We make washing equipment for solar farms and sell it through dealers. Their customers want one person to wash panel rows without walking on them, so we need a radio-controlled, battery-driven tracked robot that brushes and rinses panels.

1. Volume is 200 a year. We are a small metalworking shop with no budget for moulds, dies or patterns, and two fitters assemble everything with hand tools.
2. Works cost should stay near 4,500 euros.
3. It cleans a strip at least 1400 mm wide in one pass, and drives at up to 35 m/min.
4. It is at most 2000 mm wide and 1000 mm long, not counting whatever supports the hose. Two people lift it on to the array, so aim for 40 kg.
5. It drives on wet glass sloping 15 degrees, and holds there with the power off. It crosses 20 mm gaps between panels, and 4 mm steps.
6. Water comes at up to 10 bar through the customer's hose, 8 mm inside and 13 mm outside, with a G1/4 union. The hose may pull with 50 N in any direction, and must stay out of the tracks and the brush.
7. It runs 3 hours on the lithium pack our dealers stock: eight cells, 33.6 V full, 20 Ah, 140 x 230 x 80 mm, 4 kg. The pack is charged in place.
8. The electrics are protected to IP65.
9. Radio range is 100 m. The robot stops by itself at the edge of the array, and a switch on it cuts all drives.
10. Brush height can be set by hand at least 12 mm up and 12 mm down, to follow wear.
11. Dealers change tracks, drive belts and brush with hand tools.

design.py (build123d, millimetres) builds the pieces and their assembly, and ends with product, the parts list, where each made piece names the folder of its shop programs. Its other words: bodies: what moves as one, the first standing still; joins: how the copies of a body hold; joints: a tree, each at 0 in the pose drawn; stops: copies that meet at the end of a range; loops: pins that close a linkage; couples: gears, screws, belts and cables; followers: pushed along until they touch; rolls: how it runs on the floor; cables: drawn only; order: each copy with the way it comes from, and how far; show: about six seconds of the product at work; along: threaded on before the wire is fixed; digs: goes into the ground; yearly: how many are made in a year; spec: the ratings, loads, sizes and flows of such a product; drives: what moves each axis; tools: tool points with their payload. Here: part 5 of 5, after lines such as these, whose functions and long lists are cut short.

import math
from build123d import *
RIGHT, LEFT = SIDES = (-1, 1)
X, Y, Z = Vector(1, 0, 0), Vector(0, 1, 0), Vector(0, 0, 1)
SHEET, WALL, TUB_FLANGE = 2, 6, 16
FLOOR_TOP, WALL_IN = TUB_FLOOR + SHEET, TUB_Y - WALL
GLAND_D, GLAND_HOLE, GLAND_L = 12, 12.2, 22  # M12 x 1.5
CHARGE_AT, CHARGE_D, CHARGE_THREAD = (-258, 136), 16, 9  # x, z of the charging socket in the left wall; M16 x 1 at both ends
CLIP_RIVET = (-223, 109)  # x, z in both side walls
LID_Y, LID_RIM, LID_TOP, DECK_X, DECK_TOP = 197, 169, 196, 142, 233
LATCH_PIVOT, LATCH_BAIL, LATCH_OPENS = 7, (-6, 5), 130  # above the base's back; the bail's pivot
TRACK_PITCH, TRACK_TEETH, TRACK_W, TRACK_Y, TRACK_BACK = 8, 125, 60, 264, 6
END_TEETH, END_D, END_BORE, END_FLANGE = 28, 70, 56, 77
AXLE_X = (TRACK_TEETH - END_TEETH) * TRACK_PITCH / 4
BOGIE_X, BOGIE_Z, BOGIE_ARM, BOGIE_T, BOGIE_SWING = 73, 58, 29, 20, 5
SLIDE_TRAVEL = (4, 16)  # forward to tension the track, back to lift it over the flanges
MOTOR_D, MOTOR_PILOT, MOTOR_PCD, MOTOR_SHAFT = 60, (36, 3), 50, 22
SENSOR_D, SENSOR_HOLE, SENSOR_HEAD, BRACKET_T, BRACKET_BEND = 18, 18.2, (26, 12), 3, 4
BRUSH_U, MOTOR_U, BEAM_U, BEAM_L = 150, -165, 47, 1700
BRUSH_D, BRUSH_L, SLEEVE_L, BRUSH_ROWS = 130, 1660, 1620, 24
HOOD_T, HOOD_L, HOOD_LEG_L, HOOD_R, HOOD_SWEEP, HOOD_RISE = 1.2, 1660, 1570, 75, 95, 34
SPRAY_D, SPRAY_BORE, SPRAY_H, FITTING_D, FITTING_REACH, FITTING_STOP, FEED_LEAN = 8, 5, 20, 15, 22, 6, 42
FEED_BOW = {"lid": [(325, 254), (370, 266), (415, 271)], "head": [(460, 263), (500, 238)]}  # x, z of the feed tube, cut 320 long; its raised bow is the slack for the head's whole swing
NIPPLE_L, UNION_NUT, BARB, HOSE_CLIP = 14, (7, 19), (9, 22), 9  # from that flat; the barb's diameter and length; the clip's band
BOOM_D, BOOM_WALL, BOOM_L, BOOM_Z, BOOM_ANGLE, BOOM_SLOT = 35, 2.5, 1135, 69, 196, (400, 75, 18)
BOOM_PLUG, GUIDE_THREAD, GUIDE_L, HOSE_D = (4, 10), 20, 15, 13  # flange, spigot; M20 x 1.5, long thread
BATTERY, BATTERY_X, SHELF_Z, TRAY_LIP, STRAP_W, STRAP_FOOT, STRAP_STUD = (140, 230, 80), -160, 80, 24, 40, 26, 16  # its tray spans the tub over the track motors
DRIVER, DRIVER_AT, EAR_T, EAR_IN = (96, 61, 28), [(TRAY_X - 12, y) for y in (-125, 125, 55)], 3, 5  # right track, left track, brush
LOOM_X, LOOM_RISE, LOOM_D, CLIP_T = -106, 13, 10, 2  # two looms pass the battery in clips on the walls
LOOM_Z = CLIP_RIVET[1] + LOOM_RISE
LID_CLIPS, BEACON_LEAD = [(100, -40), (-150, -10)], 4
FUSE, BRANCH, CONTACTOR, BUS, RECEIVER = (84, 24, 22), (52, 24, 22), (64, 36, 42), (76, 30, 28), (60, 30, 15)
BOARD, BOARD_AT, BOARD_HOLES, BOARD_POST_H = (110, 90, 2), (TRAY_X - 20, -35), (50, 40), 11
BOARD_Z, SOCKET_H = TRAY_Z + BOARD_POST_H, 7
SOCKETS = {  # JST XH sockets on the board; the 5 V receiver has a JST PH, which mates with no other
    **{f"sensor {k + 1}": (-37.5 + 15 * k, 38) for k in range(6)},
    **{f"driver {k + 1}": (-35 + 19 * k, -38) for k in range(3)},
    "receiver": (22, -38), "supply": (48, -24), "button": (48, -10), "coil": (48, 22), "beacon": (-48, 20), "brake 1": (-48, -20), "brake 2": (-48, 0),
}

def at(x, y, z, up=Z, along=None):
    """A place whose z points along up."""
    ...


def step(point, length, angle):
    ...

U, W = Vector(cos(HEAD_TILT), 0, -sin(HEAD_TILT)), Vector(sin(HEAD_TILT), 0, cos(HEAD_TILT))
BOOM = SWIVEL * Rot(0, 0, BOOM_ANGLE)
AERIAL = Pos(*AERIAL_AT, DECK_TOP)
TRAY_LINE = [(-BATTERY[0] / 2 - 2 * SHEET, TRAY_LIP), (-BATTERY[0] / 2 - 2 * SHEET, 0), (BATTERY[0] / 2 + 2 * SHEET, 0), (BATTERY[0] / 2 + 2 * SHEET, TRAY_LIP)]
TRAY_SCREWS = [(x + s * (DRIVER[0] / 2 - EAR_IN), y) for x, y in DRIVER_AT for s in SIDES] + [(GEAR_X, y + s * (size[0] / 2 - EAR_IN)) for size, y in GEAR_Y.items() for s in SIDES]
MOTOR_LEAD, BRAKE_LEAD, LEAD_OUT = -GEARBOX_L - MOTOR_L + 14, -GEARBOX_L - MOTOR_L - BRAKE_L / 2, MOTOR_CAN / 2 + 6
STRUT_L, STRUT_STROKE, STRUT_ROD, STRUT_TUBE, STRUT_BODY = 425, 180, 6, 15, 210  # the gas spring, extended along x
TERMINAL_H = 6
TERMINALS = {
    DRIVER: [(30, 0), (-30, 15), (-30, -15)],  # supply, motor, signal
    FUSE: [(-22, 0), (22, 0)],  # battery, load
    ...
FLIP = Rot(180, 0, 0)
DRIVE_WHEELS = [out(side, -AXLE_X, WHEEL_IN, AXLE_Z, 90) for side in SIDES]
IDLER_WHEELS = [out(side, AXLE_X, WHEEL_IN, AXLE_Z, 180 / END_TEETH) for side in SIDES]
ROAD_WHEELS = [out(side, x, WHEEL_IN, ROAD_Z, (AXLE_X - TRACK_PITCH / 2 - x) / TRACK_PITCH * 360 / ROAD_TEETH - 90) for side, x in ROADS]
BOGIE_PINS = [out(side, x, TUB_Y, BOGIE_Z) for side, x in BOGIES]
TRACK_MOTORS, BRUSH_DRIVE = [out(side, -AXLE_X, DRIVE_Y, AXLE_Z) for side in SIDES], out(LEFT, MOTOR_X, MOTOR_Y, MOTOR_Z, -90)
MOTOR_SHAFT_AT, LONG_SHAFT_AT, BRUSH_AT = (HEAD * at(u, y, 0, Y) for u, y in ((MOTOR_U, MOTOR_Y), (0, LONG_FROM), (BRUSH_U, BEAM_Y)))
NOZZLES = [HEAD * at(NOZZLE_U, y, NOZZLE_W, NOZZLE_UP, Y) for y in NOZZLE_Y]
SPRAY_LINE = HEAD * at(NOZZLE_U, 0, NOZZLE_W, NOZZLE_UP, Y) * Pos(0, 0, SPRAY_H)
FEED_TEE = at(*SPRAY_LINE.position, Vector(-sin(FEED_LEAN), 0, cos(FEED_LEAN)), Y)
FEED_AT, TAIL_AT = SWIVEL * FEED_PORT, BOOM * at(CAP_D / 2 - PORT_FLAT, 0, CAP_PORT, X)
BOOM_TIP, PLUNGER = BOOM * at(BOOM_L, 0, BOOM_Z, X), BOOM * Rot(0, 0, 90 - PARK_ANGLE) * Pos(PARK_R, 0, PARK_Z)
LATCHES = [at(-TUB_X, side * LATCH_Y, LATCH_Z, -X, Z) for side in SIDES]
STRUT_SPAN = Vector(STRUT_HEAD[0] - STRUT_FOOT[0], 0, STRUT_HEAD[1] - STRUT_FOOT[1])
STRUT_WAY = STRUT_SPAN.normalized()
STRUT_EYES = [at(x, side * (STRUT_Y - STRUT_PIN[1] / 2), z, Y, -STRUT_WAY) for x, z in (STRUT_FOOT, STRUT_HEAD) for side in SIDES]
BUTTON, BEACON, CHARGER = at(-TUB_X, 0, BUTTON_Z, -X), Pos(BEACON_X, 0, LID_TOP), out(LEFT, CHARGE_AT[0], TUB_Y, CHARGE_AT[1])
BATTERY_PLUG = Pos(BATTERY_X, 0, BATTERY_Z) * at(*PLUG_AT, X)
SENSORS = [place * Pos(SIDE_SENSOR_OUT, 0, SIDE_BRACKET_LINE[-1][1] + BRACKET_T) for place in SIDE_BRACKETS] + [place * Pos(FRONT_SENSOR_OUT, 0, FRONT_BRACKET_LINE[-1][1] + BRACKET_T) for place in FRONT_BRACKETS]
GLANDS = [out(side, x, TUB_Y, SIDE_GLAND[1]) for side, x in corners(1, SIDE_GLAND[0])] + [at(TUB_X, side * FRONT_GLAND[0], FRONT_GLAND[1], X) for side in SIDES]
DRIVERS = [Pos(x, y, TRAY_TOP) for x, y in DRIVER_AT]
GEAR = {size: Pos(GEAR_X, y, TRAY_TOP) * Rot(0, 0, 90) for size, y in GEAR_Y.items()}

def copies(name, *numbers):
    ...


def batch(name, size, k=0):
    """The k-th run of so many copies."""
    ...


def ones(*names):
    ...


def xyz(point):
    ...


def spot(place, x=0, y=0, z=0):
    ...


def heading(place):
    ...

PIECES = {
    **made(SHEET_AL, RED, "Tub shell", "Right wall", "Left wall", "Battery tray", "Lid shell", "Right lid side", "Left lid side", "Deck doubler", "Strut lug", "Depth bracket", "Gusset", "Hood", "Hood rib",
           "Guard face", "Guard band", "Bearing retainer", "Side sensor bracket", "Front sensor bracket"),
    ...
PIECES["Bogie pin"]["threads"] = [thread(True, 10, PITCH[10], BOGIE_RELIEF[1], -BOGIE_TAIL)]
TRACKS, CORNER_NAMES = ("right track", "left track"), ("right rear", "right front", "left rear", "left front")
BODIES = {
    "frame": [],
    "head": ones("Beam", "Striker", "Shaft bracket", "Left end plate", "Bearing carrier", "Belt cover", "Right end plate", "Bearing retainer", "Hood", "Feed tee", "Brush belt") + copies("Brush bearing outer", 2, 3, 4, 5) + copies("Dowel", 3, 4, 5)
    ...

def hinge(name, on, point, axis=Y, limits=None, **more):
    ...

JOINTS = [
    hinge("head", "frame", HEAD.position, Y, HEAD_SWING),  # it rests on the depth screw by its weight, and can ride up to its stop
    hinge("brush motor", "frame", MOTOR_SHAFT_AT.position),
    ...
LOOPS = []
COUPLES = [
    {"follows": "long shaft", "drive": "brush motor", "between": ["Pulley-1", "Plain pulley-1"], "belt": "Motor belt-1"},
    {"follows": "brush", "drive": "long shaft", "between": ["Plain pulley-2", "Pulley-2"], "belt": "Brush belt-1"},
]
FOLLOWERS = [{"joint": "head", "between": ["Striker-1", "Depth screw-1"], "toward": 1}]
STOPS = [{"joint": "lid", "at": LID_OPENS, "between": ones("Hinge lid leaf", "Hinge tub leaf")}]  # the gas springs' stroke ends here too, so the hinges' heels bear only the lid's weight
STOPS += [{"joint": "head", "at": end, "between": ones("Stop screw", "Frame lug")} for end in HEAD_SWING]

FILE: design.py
for k, side in enumerate(("right", "left")):
    BODIES[TRACKS[k]] = [f"{name}-{k + 1}" for name in ("Track gearmotor output", "Drive shaft", "Socket bearing inner", "Wheel bearing inner", "Seal sleeve", "Key", "Plain hub", "Drive hub", "End drum", "End washer", "End screw")]
    BODIES[f"{side} idler"] = [f"End drum-{k + 3}"] + batch("Idler hub", 2, k) + batch("Idler bearing outer", 2, k)
    BODIES[f"{side} latch"], BODIES[f"{side} bail"] = [f"Latch lever-{k + 1}"], [f"Latch bail-{k + 1}"]
    JOINTS += [hinge(TRACKS[k], "frame", DRIVE_WHEELS[k].position), hinge(f"{side} idler", "frame", IDLER_WHEELS[k].position),
               hinge(f"{side} latch", "frame", spot(LATCHES[k], z=LATCH_PIVOT), Y, [0, LATCH_OPENS], holds_by=[f"Latch bail-{k + 1}", f"Catch plate-{k + 1}"]),
               hinge(f"{side} bail", f"{side} latch", spot(LATCHES[k], LATCH_BAIL[0], 0, LATCH_BAIL[1]), -Y, [0, 150])]
    BODIES[f"{side} strut rod"], BODIES[f"{side} strut tube"] = [f"Strut rod-{k + 1}"], [f"Strut tube-{k + 1}"]
    JOINTS += [hinge(f"{side} strut rod", "frame", STRUT_EYES[k].position, -Y, [0, 23]),
               {"name": f"{side} strut tube", "type": "slide", "on": f"{side} strut rod", "moves": f"{side} strut tube", "at": spot(STRUT_EYES[k + 2]), "axis": xyz(STRUT_WAY), "range": [-0.1, round(STRUT_L - STRUT_SPAN.length, 1)]}]
    LOOPS.append({"between": [f"{side} strut tube", "lid"], "at": spot(STRUT_EYES[k + 2]), "axis": xyz(Y)})
    FOLLOWERS.append({"joint": f"{side} bail", "between": [f"Latch bail-{k + 1}", f"Catch plate-{k + 1}", *batch("Latch rivet", 2, k + 2)], "pushed": True})
    COUPLES.append({"follows": f"{side} idler", "drive": TRACKS[k], "between": copies("End drum", k + 3, k + 1), "belt": f"Track-{k + 1}"})
for k, corner in enumerate(CORNER_NAMES):
    BODIES[f"{corner} bogie"] = [f"Bogie-{k + 1}"] + [copy for name in ("Bush", "Road axle", "Road spacer", "Road washer", "Road screw") for copy in batch(name, 2, k)] + batch("Road bearing inner", 4, k)
    JOINTS.append(hinge(f"{corner} bogie", "frame", BOGIE_PINS[k].position, Y, [-BOGIE_SWING, BOGIE_SWING], holds_by="load"))
    STOPS += [{"joint": f"{corner} bogie", "at": s * BOGIE_SWING, "between": [f"Bogie-{k + 1}", f"Bogie stop-{k + 1}"]} for s in SIDES]
for k, wheel in enumerate(ROAD_WHEELS):
    BODIES[f"road wheel {k + 1}"] = [f"Road drum-{k + 1}"] + batch("Road hub", 2, k) + batch("Road bearing outer", 2, k)
    JOINTS.append(hinge(f"road wheel {k + 1}", f"{CORNER_NAMES[k // 2]} bogie", wheel.position))
    COUPLES.append({"follows": f"road wheel {k + 1}", "drive": TRACKS[k // 4], "between": [f"Road drum-{k + 1}", f"End drum-{k // 4 + 1}"], "belt": f"Track-{k // 4 + 1}"})


def joined(how, *pairs):
    """Joins between copies; the copies of a list are shared out evenly among those of the other."""
    joins = []
    for first, second in pairs:
        first, second = ([item] if isinstance(item, str) else item for item in (first, second))
        joins += [[copy, second[k * len(second) // len(first)], how] for k, copy in enumerate(first)]
    return joins


WALLS = ones("Right wall", "Left wall")
JOINS = joined(
    "weld", (WALLS + ones("Tub vent hood", "Heel bar"), "Tub shell-1"), (WALLS, "Battery tray-1"), (batch("Tension lug", 2), WALLS), (batch("Strut block", 2), WALLS),
    (ones("Right lid side", "Left lid side", "Deck doubler", "Lid vent hood") + batch("Strut lug", 2), "Lid shell-1"), ("Right lid rim-1", "Right lid side-1"), (ones("Left lid rim", "Short lid rim"), "Left lid side-1"),
    (batch("Gusset", 2), "Depth bracket-1"), (batch("Hood rib", 2), "Hood-1"), ("Guard band-1", "Guard face-1"), (ones("Boom tube", "Park lug"), "Boom hub-1"),
) + joined(
    "glue", (batch("Vent membrane", 2), ones("Tub shell", "Lid shell")), ("Lid seal-1", "Tub shell-1"), (batch("Battery pad", 2), "Battery tray-1"), (batch("Loom clip", 2), WALLS), (batch("Lid clip", 2), "Lid shell-1"),
    ("Nose collar-1", "Coupling housing-1"), (batch("Seal sleeve", 2), batch("Drive shaft", 2)), (batch("Brush plug", 2), "Brush tube-1"), ("Boom plug-1", "Boom tube-1"),
) + joined(
    "press", (batch("Strap stud", 2), "Battery tray-1"), (batch("Tray post", 4), "Tub shell-1"), (batch("Board post", 4), "Board tray-1"), ("Depth nut-1", "Depth bracket-1"),  # clinched: the sheet flows into a groove under their heads
    (batch("Bogie stop", 4), WALLS), (batch("Dowel", 5), batch("Frame lug", 2) + batch("Head lug", 2) + ["Shaft bracket-1"]),
    *[(batch(name, 2), batch("Bearing housing", 2)) for name in ("Socket bearing outer", "Wheel bearing outer", "Shaft seal")], *[(batch(name, 2), batch("Drive shaft", 2)) for name in ("Socket bearing inner", "Wheel bearing inner")],
    (ones("Motor bearing outer", "Motor shaft seal"), "Coupling housing-1"), ("Motor bearing inner-1", "Motor shaft-1"), (batch("Plain hub", 2), batch("End drum", 2)), (batch("Drive hub", 2), batch("End drum", 2)),
    (batch("Idler hub", 4), batch("End drum", 2, 1)), (batch("Idler bearing outer", 4), batch("Idler hub", 4)), (batch("Idler axle", 2), batch("Idler slide", 2)),
    (batch("Road hub", 16), batch("Road drum", 8)), (batch("Road bearing outer", 16), batch("Road hub", 16)), (batch("Road axle", 8), batch("Bogie", 4)), (batch("Bush", 8), batch("Bogie", 4)),
    (copies("Bush", 9, 10), batch("Frame lug", 2)), (batch("End cap", 3), batch("Side rail", 2) + ["Cross rail-1"]),
    (batch("Brush bearing inner", 4), ones("Motor shaft", "Long shaft", "Long shaft", "Left stub")),
    (ones("Right stub", "Left stub"), batch("Brush plug", 2)), (batch("Brush pin", 2), batch("Brush plug", 2)),
    ("Spindle-1", "Swivel block-1"), (batch("Boom bearing outer", 2), "Boom hub-1"), (batch("Boom bearing inner", 2), "Spindle-1"),
)
SPRAY_FITTINGS = ["Nozzle elbow-1", "Nozzle tee-1", "Nozzle tee-2", "Feed tee-1", "Nozzle tee-3", "Nozzle tee-4", "Nozzle elbow-2"]
SPRAY_TUBES = batch("Long spray tube", 2) + batch("Short spray tube", 2) + batch("Long spray tube", 2, 1)
JOINS += joined("press", (SPRAY_TUBES, SPRAY_FITTINGS[:-1]), (SPRAY_TUBES, SPRAY_FITTINGS[1:]))  # each tube is held by the fitting's toothed collet, and comes out when its collar is pushed
JOINS += joined("press", ("Battery plug-1", "Battery-1"))  # held by its two sprung contacts, and pulled by hand
# Screws have thread locker, which also seals those that pass the tub's or lid's skin; stop pins and pipe threads are set in sealant. Neither is listed as a join


def put(what, way=Z, travel=60, **more):
    return {"put": [what] if isinstance(what, str) else what, "from": xyz(way), "travel": travel, **more}


def moved(what, *path):
    """A step of several straight moves, from the place outward."""
    return {"put": [what] if isinstance(what, str) else what, "path": [xyz(move) for move in path]}


def group(name, *steps):
    return {"group": name, "steps": list(steps)}


def rings(name, number):
    return [f"{name} bearing inner-{number}", f"{name} bearing outer-{number}"]


def wound(copy):
    """A belt is endless: it is hooked over its flanged pulley and slid on to the plain one, or laid on with the idler run back, and then tensioned"""
    return {"put": [copy], "in_place": "wound"}


def track_drive(k, way):
    """Housing and gearmotor come down ahead of the battery's tray, and go back under it."""
    n, under = k + 1, (X * (AXLE_X + BATTERY_X + TRAY_LINE[-1][0] + MOTOR_D / 2 + 4), Z * 160)
    return [group(f"housing {n}", put(f"Drive shaft-{n}"), put(rings("Socket", n), way, 150), put(f"Bearing housing-{n}", way, 150), put(rings("Wheel", n), way, 100), put(f"Seal sleeve-{n}", way, 100),
                  put(f"Shaft seal-{n}", way, 100), put(f"Nose seal-{n}", way, 120)), moved(f"@housing {n}", -way * 110, *under),
            moved([f"Track gearmotor-{n}", f"Track gearmotor output-{n}"], -way * 24, *under), put(batch("Housing washer", 4, k), way, 110), put(batch("Housing screw", 4, k), way, 110)]


def wheel_group(kind, k, drum, way):
    hubs = [group(f"{kind} hub {n}", put(f"{kind} hub-{n}"), put(rings(kind, n), way * s, 30)) for n, s in ((2 * k + 1, 1), (2 * k + 2, -1))]
    return [*hubs, group(f"{kind} wheel {k + 1}", put(f"@{kind} hub {2 * k + 1}"), put(drum, way, 30), put(f"{kind} spacer-{k + 1}", way, 70), put(f"@{kind} hub {2 * k + 2}", way, 30)), put(f"@{kind} wheel {k + 1}", way, 90)]


def running_gear(k, way):
    """The wheels and the track of one side."""
    n = k + 1
    steps = [put(f"Key-{n}", Z, 10), group(f"drive wheel {n}", put(f"End drum-{n}"), put(f"Plain hub-{n}", -way, 30), put(f"Drive hub-{n}", way, 30)), put(f"@drive wheel {n}", way, 90),
             put(f"Tension screw-{n}", X), put(f"Tension nut-{n}", -X, 30), group(f"slide {n}", put(f"Idler slide-{n}"), put(f"Idler axle-{n}", way, 30)), moved(f"@slide {n}", -X * SLIDE_TRAVEL[1], way * 60),
             *[put(batch(f"Slide {name}", 2, k), way, 90) for name in ("spacer", "washer", "screw")],
             *wheel_group("Idler", k, f"End drum-{k + 3}", way), moved(batch("Bogie stop", 2, k), -way * 45, Z * 150)]
    for b in (2 * k, 2 * k + 1):
        steps += [group(f"pin {b + 1}", put(f"Bogie pin-{b + 1}"), put(f"Pin seal-{b + 1}", -way, 20)), put(f"@pin {b + 1}", way), put(f"Pin washer-{b + 1}", -way, 20), put(f"Pin nut-{b + 1}", -way, 20),
                  group(f"bogie {b + 1}", put(f"Bogie-{b + 1}"), put(f"Bush-{2 * b + 1}", -way, 20), put(f"Bush-{2 * b + 2}", way, 20), put(batch("Road axle", 2, b), way, 30)), put(f"@bogie {b + 1}", way)]
    ends = (n, n + 2, 2 * k + 5, 2 * k + 6)
    steps += [put(copies("End washer", *ends), way, 90), put(copies("End screw", *ends), way, 90)]
    for r in range(4 * k, 4 * k + 4):
        steps += wheel_group("Road", r, f"Road drum-{r + 1}", way)
    return steps + [put(batch("Road washer", 4, k), way), put(batch("Road screw", 4, k), way), wound(f"Track-{n}")]


def side_fittings(k, way):
    """The sensors and the rail of one side."""
    return [put(batch("Gland", 2, k), way), put(batch("Side sensor bracket", 2, k), way), put(batch("Side bracket screw", 4, k), way), moved(batch("Edge sensor", 2, k), Z * 18, way * 60), put(batch("Sensor nut", 2, k), -Z, 20),
            put(f"Side rail-{k + 1}", way), put(batch("Rail screw", 6, k), way), put(f"End cap-{k + 1}", -X, 20)]


def pulley_steps(n, pulley, way):
    return [put(f"Key-{n + 2}", U, 6), put(pulley, way, 32), put(f"Pulley screw-{n}", W, 20)]


def strut_head(k, way):
    return [put(f"Strut washer-{2 * k + 5}", way, 20), put([f"Strut tube-{k + 1}", f"Strut rod-{k + 1}"], way, 20), put(f"Strut washer-{2 * k + 6}", way, 20), put(f"Strut pin-{k + 3}", way, 30), put(f"Strut nut-{k + 1}", -way, 4)]


def strut_foot(k, way):
    return [*[put(washer, Z, 28, aside=LID_UP) for washer in batch("Strut washer", 2, k)], {**moved(f"Strut pin-{k + 1}", way * 25, Z * 30), "aside": LID_UP}]


LID_UP = {copy: [0, 0, 60] for copy in BODIES["lid"] + batch("Strut tube", 2) + batch("Strut rod", 2) if not copy.startswith(("Hinge", "Boom", "O-ring", "Spindle circlip"))}  # the gas springs are pinned with the lid open on its hinges
SPRAY_UP, BOOM_OUT = heading(SPRAY_LINE), heading(BOOM_TIP)
ORDER = [
    put("Tub shell-1"), put("Right wall-1", -Y), put("Left wall-1", Y), put("Tension lug-1", -Y), put("Tension lug-2", Y), put("Tub vent hood-1", -X), put("Heel bar-1", X),
    group("battery tray", put("Battery tray-1"), put(batch("Strap stud", 2), -Z, 30)), put("@battery tray", Z, 100), put("Strut block-1", Y, 30), put("Strut block-2", -Y, 30),
    put(batch("Tray post", 4), -Z, 30), put("Vent membrane-1", X, 30), put("Button body-1", -X), put("Button cap-1", -X), put("Button nut-1", X),
    put("Charging socket-1", Y, 20), put("Socket cap-1", Y, 20), put(copies("Gland", 5, 6), X), put(batch("Panel nut", 2), -X, 20),
    *[step for k, side in enumerate(SIDES) for step in track_drive(k, Y * side)],
    *[step for k, side in enumerate(SIDES) for step in running_gear(k, Y * side) + side_fittings(k, Y * side)],
    group("electrics", put("Board tray-1"), put(batch("Board post", 4), -Z, 20), put("Control board-1"), put(batch("Board screw", 4)),
          put(batch("Motor driver", 3) + ones("Main fuse", "Branch fuses", "Contactor", "Distribution block", "Receiver")), put(batch("Unit screw", len(TRAY_SCREWS)))),
    *[step for k, side in enumerate(SIDES) for step in (put([f"Loom clip-{k + 1}", f"P-clip-{k + 1}"], Y * -side, 30), put(f"Clip rivet-{k + 1}", Y * side, 20))],
    put("@electrics", Z, 160), put(batch("Tray screw", 4), Z, 160), put(batch("Battery pad", 2), Z, 160), put("Battery-1", Z, 160),
    put("Battery strap-1", Z, 160), put(batch("Strap washer", 2), Z, 160), put(batch("Strap nut", 2), Z, 160), put("Battery plug-1", X, 12),
    put(copies("Frame nut", 19, 20), X, 40),
    group("cross rail", put("Cross rail-1"), put(batch("Frame nut", 18), Y, 600), put("End cap-3", -Y, 20)), put("@cross rail", X), put(batch("Cross rail screw", 4), X),
    put("Corner bracket-1", Z), put(batch("Corner screw", 2), -X, 12), put(batch("Corner screw", 2, 1), Y, 12),
    put(batch("Front sensor bracket", 2), -Z, 20), put(batch("Front bracket screw", 4), -Z, 20), put(copies("Edge sensor", 5, 6)), put(copies("Sensor nut", 5, 6), -Z, 20),
    *[step for k, side in enumerate(SIDES) for step in (group(f"frame lug {k + 1}", put(f"Frame lug-{k + 1}"), put(f"Dowel-{k + 1}", -X, 20), put(f"Bush-{k + 9}", Y * side, 20)), put(f"@frame lug {k + 1}", X))], put(batch("Frame lug screw", 8), X, 80),
    group("depth bracket", put("Depth bracket-1"), put(batch("Gusset", 2), Z, 80), put("Depth nut-1", U, 20), put("Depth screw-1", U, 50), moved("Lock nut-1", -U * 18, Y * 20, Z * 90)), put("@depth bracket", X), put(batch("Depth bracket screw", 4), X, 80),
    group("right plug", put("Brush plug-1"), put("Right stub-1", -Y)),
    group("left plug", put("Brush plug-2"), put("Left stub-1", Y), put(rings("Brush", 4), Y)),
    group("brush", put("Brush tube-1"), put("Bristle sleeve-1", Y, BRUSH_L + 20), put("@right plug", -Y), put("@left plug", Y), put(batch("Brush pin", 2), U, 110)),
    group("spray line", put(SPRAY_FITTINGS[0]), *[put(copy, Y, 30) for pair in zip(SPRAY_TUBES, SPRAY_FITTINGS[1:]) for copy in pair]),
    group("hood", put("Hood-1"), put(batch("Hood rib", 2), (U - W).normalized(), 40), put("@spray line", SPRAY_UP, 30), put(batch("Nozzle", 6), -SPRAY_UP, 20)),
    *[group(name, put(copy), put(f"Dowel-{n}", U, 20)) for n, name, copy in ((3, "head lug 1", "Head lug-1"), (4, "head lug 2", "Head lug-2"), (5, "shaft bracket", "Shaft bracket-1"))],
    group("long shaft", put("Long shaft-1"), put(rings("Brush", 2), -Y, 70), put(rings("Brush", 3), Y), put("@shaft bracket", -Y, 110), *pulley_steps(2, "Pulley-1", -Y)),
    group("left plate", put("Left end plate-1"), put("Bearing carrier-1", -Y), put(batch("Carrier screw", 2), Y)),
    group("right plate", put("Right end plate-1"), put(rings("Brush", 5), Y, 20), put("Bearing retainer-1", Y, 20), put(batch("Right plate washer", 3, 1), -Y, 30), put(batch("Retainer screw", 3), -Y, 30)),
    group("head", put("Beam-1"), put(batch("Beam nut", 22), Y, BEAM_L), put("@hood", U), put(batch("Hood screw", 6), U, 20), put("@head lug 1", -U), put("@head lug 2", -U), put("Striker-1", -U), put(batch("Head lug screw", 8) + batch("Striker screw", 4), -U, 80),
          put("@long shaft", -U), put(batch("Head lug screw", 4, 2), -U, 80), put("@left plate", Y), put(batch("Left plate screw", 2), Y), moved("@brush", -Y * 56, -W * 150), put("@right plate", -Y), put(batch("Right plate washer", 3), -Y), put(batch("Right plate screw", 3), -Y),
          put("Brush washer-1", -Y, 20), put("Brush screw-1", -Y, 20), *pulley_steps(3, "Pulley-2", Y), *pulley_steps(4, "Plain pulley-2", Y), wound("Brush belt-1"), put("Belt cover-1", Y), put(batch("Cover screw", 2), Y)),
    put("@head", U, 80), *[step for k, side in enumerate(SIDES) for step in (put(f"Pivot screw-{k + 1}", Y * -side, 40), put(f"Pivot washer-{k + 1}", Y * side, 10), put(f"Pivot nut-{k + 1}", Y * side, 10), put(f"Stop screw-{k + 1}", Y * -side, 40))],
    put("Belt plate-1", W, 90), put(batch("Belt plate washer", 2), Y, 30), put(batch("Belt plate screw", 2), Y),
    put("Lid seal-1"),
    group("brush motor", put(ones("Brush gearmotor", "Brush gearmotor output")), put("Coupling hub-1", Y, 30), put("Coupling screw-1", W, 20), put("Coupling spider-1", Y, 20)),
    group("brush drive", put("Motor shaft-1"), put("Coupling key-1", U, 10), put("Coupling hub-2", -Y, 30), put("Coupling screw-2", -W, 20), put("Coupling housing-1", Y, 230), put(rings("Motor", 1), Y, 170),
          *[put(copy, Y, 180) for copy in ones("Shaft circlip", "Bore circlip", "Motor shaft seal", "Motor plate")], put(rings("Brush", 1), Y), put("@brush motor", -Y), put(batch("Brush motor screw", 4), Y, 180), put("Nose collar-1", Y, 160)),
    moved("@brush drive", -Y * 50, Z * 100), put(batch("Motor spacer", 3), -X, 100), *[moved(batch(f"Motor plate {name}", 3), -Y * 42, -X * 110, Z * 80) for name in ("washer", "screw")],
    *pulley_steps(1, "Plain pulley-1", Y), wound("Motor belt-1"), put(batch("Guard post", 2), Y), group("guard", put("Guard face-1"), put("Guard band-1", -Y)), put("@guard", -U, 220), put(batch("Guard screw", 2), Y),
    group("swivel", put("Swivel block-1"), put("Spindle-1", -Z, 120), put("Feed fitting-1", X, 30)),
    group("lid", put("Lid shell-1"), put("Right lid side-1", -Y), put("Left lid side-1", Y), moved("Deck doubler-1", -Z * 45, -X * 15, -Z * 40), put(batch("Strut lug", 2), -Z, 90),
          put(ones("Right lid rim", "Left lid rim", "Short lid rim"), -Z, 30), put("Lid vent hood-1", -X), put("Vent membrane-2", X, 30), put(batch("Lid clip", 2), -Z, 40),
          put(batch("Catch plate", 2), -X), put(batch("Latch rivet", 4, 1), -X, 20), put(ones("Beacon base", "Beacon lens")), put("Aerial-1"), put(copies("Panel nut", 3, 4), -Z, 30),
          put(batch("Block seal", 4)), put("@swivel"), put(batch("Block washer", 4)), put(batch("Block screw", 4)),
          *[step for k, side in enumerate(SIDES) for step in strut_head(k, Y * -side)]),
    put("@lid", Z, 100), *[step for k, side in enumerate(SIDES) for step in strut_foot(k, Y * -side)],
    *[put([f"Hinge tub leaf-{n}", f"Hinge lid leaf-{n}"], X, 20) for n in (1, 2)], put(batch("Hinge rivet", 12), X, 20),
    put(batch("Latch base", 2), -X, 20), put(batch("Latch rivet", 4), -X, 20), *[moved([f"Latch lever-{n}", f"Latch bail-{n}"], Z * 1.2, -X * 20) for n in (1, 2)],
    group("boom", put("Boom hub-1"), put("Boom tube-1", BOOM_OUT, 30), put("Park lug-1", PLUNGER.x_axis.direction, 30), put("Boom plug-1", BOOM_OUT, 30), put("Hose guide-1", BOOM_OUT, 30)),
    put(rings("Boom", 1), Z, 80), put("@boom", Z, 80), put(rings("Boom", 2), Z, 50), put("Spindle circlip-1", Z, 40), put("O-ring-1", Z, 30), put("O-ring-2", Z, 30), put("Swivel head-1", Z, 40),
    *[put(f"Head set screw-{k + 1}", Z.cross(BOOM_OUT) * side, 20) for k, side in enumerate(SIDES)], put(ones("Plunger body", "Plunger pin"), Z, 30),
    *[put(copy, BOOM_OUT, 30) for copy in ones("Hose nipple", "Hose tail", "Hose clip")],
]


def leaves(place, x=0, y=0, z=0, body="frame", sense=1):
    """Where a cable leaves a piece, along the z of the place."""
    return [body, spot(place, x, y, z), xyz(heading(place) * sense)]


def terminal(place, size, k):
    return place * Pos(*TERMINALS[size][k], size[2] + TERMINAL_H)


def socket(name):
    return Pos(*BOARD_AT, BOARD_Z + BOARD[2] + SOCKET_H) * Pos(*SOCKETS[name])


def cable(d, finish, start, *way):
    """A cable between two places; the points on its way are the frame's unless they name a body."""
    start, end = (point if isinstance(point, list) else leaves(point, sense=sense) for point, sense in ((start, 1), (way[-1], -1)))
    return {"d": d, "finish": finish, "through": [start, *[point if isinstance(point, list) else ["frame", xyz(point)] for point in way[:-1]], end]}


def heads(point, way):
    """A point of the frame that a cable passes in a given direction."""
    return ["frame", xyz(point), xyz(Vector(way).normalized())]


def motor_cable(k, side):
    """From a track's driver in one bow to the floor, and under the battery to its motor."""
    start, end = terminal(DRIVERS[k], DRIVER, 1), TRACK_MOTORS[k] * at(LEAD_OUT, 0, MOTOR_LEAD, X)
    down = start.position.Y - side * 44
    return cable(7, SHEATH, start, heads((-52, start.position.Y - side * 22, 100), (-1, -side, 0)), heads((-77, down, 69), (-0.15, -side * 0.1, -1)), heads((-110, (down + end.position.Y) / 2, 42), -X), end)


def hop(d, finish, start, end, height):
    """A cable in one bow between two terminals on the tray."""
    middle, way = (start.position + end.position) / 2, end.position - start.position
    return cable(d, finish, start, heads((middle.X, middle.Y, height), (way.X, way.Y, 0)), end)


def clipped(side, lane, way, *places):
    """A cable's way through the clips of one wall."""
    across, high = step((0, 0), LANE_R, LANES[lane])
    return [heads((x, side * (WALL_IN - CLIP_T - LOOM_D / 2 + across), LOOM_Z + high), way) for x in places]


def sensor_cable(k, *way):
    gland, sensor = GLANDS[k], SENSORS[k]
    if k < 4:
        outside = [sensor * Pos(0, 0, SENSOR_HEAD[1]), (sensor.position + gland.position) / 2 + heading(gland) * 32 + Z * 22]
    else:
        outside = [sensor * at(0, -SIDES[k - 4] * SENSOR_HEAD[0] / 2, SENSOR_HEAD[1] / 2, Y * -SIDES[k - 4]), gland.position + X * 48 + Y * SIDES[k - 4] * 30]
    return cable(3.5, SHEATH, *outside, leaves(gland, z=GLAND_L + 2, sense=-1), leaves(gland, z=-12, sense=-1), *way, socket(f"sensor {SENSOR_SOCKETS[k]}"))


def on_boom(radius, height):
    return ["boom", spot(BOOM, radius, 0, height)]


def sweep_to(distance, brush, boom, seconds):
    """One pass over the glass; the brush turns against the tracks, and throws the dirt ahead."""
    turns = distance / (END_TEETH * TRACK_PITCH) * 360
    return {"move": {"roll": distance, TRACKS[0]: turns, TRACKS[1]: turns, "brush motor": brush, "boom": boom}, "seconds": seconds, "steady": True}


# Rails
#   battery, 24 to 33.6 V, 30 A fuse: 4 mm2 leads to the fuse, the branch fuses, the contactor and the distribution block
#   charging, 33.6 V, 8 A, 10 A branch fuse: 1.5 mm2 leads from the socket in the left wall; the pack's protection board ends the charge
#   drives, behind the contactor, 3 x 10 A peak, each on a 15 A fuse in the distribution block: 1.5 mm2 pairs to the three drivers; from each, three phases and Hall wires in one cable to its motor
#   control, battery voltage, 3 A branch fuse at the lead's start, 2 A fuse on the board, behind the rear button: contactor coil 2 W, two brakes 6 W (pulsed to a mean of 24 V) and beacon 2 W on low-side switches, six edge sensors
#   logic, 5 V, 1 A, from the board's converter: processor, receiver; speed, direction and enable go to each driver, and its speed pulses and fault line come back
#   Each sensor's line is pulled up to battery voltage, and reaches the processor through a resistor, a zener clamp and a filter; a broken lead reads as an edge. The processor runs on a crystal.
#   A driver's fault line closes the brakes through a diode, whatever the processor does; if a track's pulses stray from its set speed, the processor stops all drives.
#   The rear button opens the control rail: the contactor drops, the drivers lose their supply and the spring brakes close.
PLUS, MINUS, SHEATH = "red plastic", "black plastic", "black rubber"
SENSOR_SOCKETS = (1, 3, 2, 4, 5, 6)
LANES, LANE_R = {"sensor": -90, "plus": 30, "minus": 150, "button": 90}, 2.5
FUSED, BUS_MINUS = terminal(GEAR[FUSE], FUSE, 1), terminal(GEAR[BUS], BUS, 2)
CABLES = [
    cable(4.5, PLUS, BATTERY_PLUG * Pos(-4, 0, 14), (30, -120, 124), terminal(GEAR[FUSE], FUSE, 0)),
    cable(4.5, MINUS, BATTERY_PLUG * Pos(4, 0, 14), (30, 20, 136), BUS_MINUS),

    hop(4.5, PLUS, FUSED, terminal(GEAR[CONTACTOR], CONTACTOR, 0), 118),
    hop(4.5, PLUS, FUSED, terminal(GEAR[BRANCH], BRANCH, 0), 84),
    hop(4.5, PLUS, terminal(GEAR[CONTACTOR], CONTACTOR, 1), terminal(GEAR[BUS], BUS, 0), 104),
    *[hop(5.5, SHEATH, terminal(GEAR[BUS], BUS, 1), terminal(driver, DRIVER, 0), height) for driver, height in zip(DRIVERS, (128, 106, 92))],
    hop(2, PLUS, terminal(GEAR[BRANCH], BRANCH, 1), socket("supply"), 78),
    hop(2, MINUS, BUS_MINUS, socket("supply") * Pos(0, 2.5), 118),
    *[cable(3, finish, CHARGER * Pos(s * 2.5, 0, -CHARGE_THREAD) * FLIP, (-238, 168 + s * 2, 134), *clipped(LEFT, lane, X, LOOM_X), *way)
      for s, finish, lane, way in ((1, PLUS, "plus", ((-48, 156, 124), (50, 20, 138), terminal(GEAR[BRANCH], BRANCH, 2))), (-1, MINUS, "minus", ((-48, 164, 114), (52, 118, 112), BUS_MINUS)))],
    *[hop(4, SHEATH, socket(f"driver {k + 1}"), terminal(driver, DRIVER, 2), height) for k, (driver, height) in enumerate(zip(DRIVERS, (96, 122, 104)))],
    hop(3, SHEATH, socket("coil"), terminal(GEAR[CONTACTOR], CONTACTOR, 2), 100),
    hop(3, SHEATH, socket("receiver"), terminal(GEAR[RECEIVER], RECEIVER, 0), 136),
    *[motor_cable(k, side) for k, side in enumerate(SIDES)],
    *[cable(4, SHEATH, socket(f"brake {k + 1}"), heads((-74, socket(f"brake {k + 1}").position.Y, 67), -X), TRACK_MOTORS[k] * at(LEAD_OUT, 0, BRAKE_LEAD, X)) for k, side in enumerate(SIDES)],
    cable(7, SHEATH, terminal(DRIVERS[2], DRIVER, 1), (0, 62, 110), (110, 34, 116), (182, 10, 116), BRUSH_DRIVE * at(LEAD_OUT, 0, MOTOR_LEAD, X)),
    cable(4, SHEATH, socket("button"), (16, -84, 112), (-50, -168, 124), *clipped(RIGHT, "button", -X, LOOM_X), (-190, -170, 128), (-238, -126, 132), (-240, -28, 136), BUTTON * FLIP * Pos(0, 0, 37)),
    cable(3, SHEATH, terminal(GEAR[RECEIVER], RECEIVER, 1), (104, 146, 104), (215, 126, 122), (268, 96, 148), ["lid", [262, 112, 184]], leaves(AERIAL, z=-10, body="lid")),  # a slack bow at the hinge
    cable(BEACON_LEAD, SHEATH, socket("beacon"), (-20, -26, 116), (110, -36, 130), (215, -30, 130), (258, -24, 166), ["lid", [262, -54, 196]], ["lid", [215, -64, 196]], ["lid", [160, -54, 186]],
          *[["lid", [x, y, LID_TOP - SHEET - CLIP_T - BEACON_LEAD / 2], xyz(-X)] for x, y in LID_CLIPS], ["lid", [-200, -2, 178]], ["lid", [-226, 0, 172]], leaves(BEACON, z=-12, body="lid")),
    *[sensor_cable(2 * k, (-254, side * 168, 100), (-254, side * 176, 118), *clipped(side, "sensor", X, CLIP_RIVET[0], LOOM_X), (-58, side * 150, 120), (-40, side * 50, 108)) for k, side in enumerate(SIDES)],
    *[sensor_cable(2 * k + 1, (225, side * 120, 94), (120, side * 50, 124), (20, side * 20, 114)) for k, side in enumerate(SIDES)],
    *[sensor_cable(k + 4, (250, side * 125, 100), (140, side * 44, 130), (50, side * 14, 122)) for k, side in enumerate(SIDES)],
    cable(SPRAY_D, "black plastic", leaves(FEED_AT, z=21, body="lid"), *[[body, [x, 0, z]] for body, bow in FEED_BOW.items() for x, z in bow], leaves(FEED_TEE, z=FITTING_REACH, body="head", sense=-1)),
    cable(HOSE_D, "#f0701e rubber", leaves(TAIL_AT, z=UNION_NUT[1] + 2, body="boom"), leaves(TAIL_AT, z=UNION_NUT[1] + BARB[1], body="boom"), on_boom(170, 113), on_boom(320, 102), on_boom(BOOM_SLOT[0], 86), on_boom(BOOM_SLOT[0] + 45, 73), on_boom(520, BOOM_Z), leaves(BOOM_TIP, z=-40, body="boom"),
          leaves(BOOM_TIP, z=42, body="boom"), *[["boom", point] for point in ([-920, -356, 277], [-939, -405, 228], [-960, -509, 160], [-962, -670, 95], [-960, -805, 55], [-962, -885, 28])], ["boom", [-978, -980, 7], [-0.2, -1, 0]]),
]

product = {
    "name": "Tracked solar panel cleaning robot",
    "yearly": 200,
    "pieces": PIECES,
    "bodies": BODIES,
    "joins": JOINS,
    "joints": JOINTS,
    "stops": STOPS,
    "loops": LOOPS,
    "couples": COUPLES,
    "followers": FOLLOWERS,
    "rolls": {"along": [1, 0, 0], "wheels": []},
    "drives": [{"joint": track, "by": [f"Track gearmotor-{k + 1}", f"Track gearmotor output-{k + 1}"], "rated": 5.7, "peak": 12, "speed": 1068, "brake": True} for k, track in enumerate(TRACKS)]
    + [{"joint": "brush motor", "by": ones("Brush gearmotor", "Brush gearmotor output"), "rated": 2.1, "peak": 4.2, "speed": 3000}],
    "tools": [{"on": "Bristle sleeve-1", "at": spot(BRUSH_AT), "payload_kg": 0}],
    "digs": ["Bristle sleeve-1"],
    "order": ORDER,
    "cables": CABLES,
    "show": [
        {"move": {"button": 3}, "seconds": 0.3},
        {"light": True, "seconds": 0.2},
        sweep_to(600, -1800, -30, 2),
        sweep_to(1200, -3600, 40, 2),
        sweep_to(750, -4950, 0, 1.5),
    ],
    "spec": {
        "grams": 40000,
        "volts": 33.6, "watts": 400, "ip": 65, "run_hours": 3,  # 400 W with all drives at their rating; the hours are at the usual 190 W
        "mates": [["Swivel head-1", "G1/4"]],
        "loads": [{"on": "Hose guide-1", "newtons": 50, "way": xyz((BOOM_OUT * 4 - Z * 3) / 5), "at": spot(BOOM_TIP)}, {"in": "Swivel head-1", "bar": 10}],
        "flows": [{"of": "water", "bar": 10, "in": spot(TAIL_AT, z=UNION_NUT[1] + BARB[1] - 2), "out": spot(FEED_AT, z=1), "bore": 5},
                  *[{"of": "water", "bar": 10, "in": spot(FEED_TEE, z=4), "out": spot(nozzle, z=-HOOD_T - 10), "bore": 1.2} for nozzle in (NOZZLES[0], NOZZLES[-1])]],
    },
}
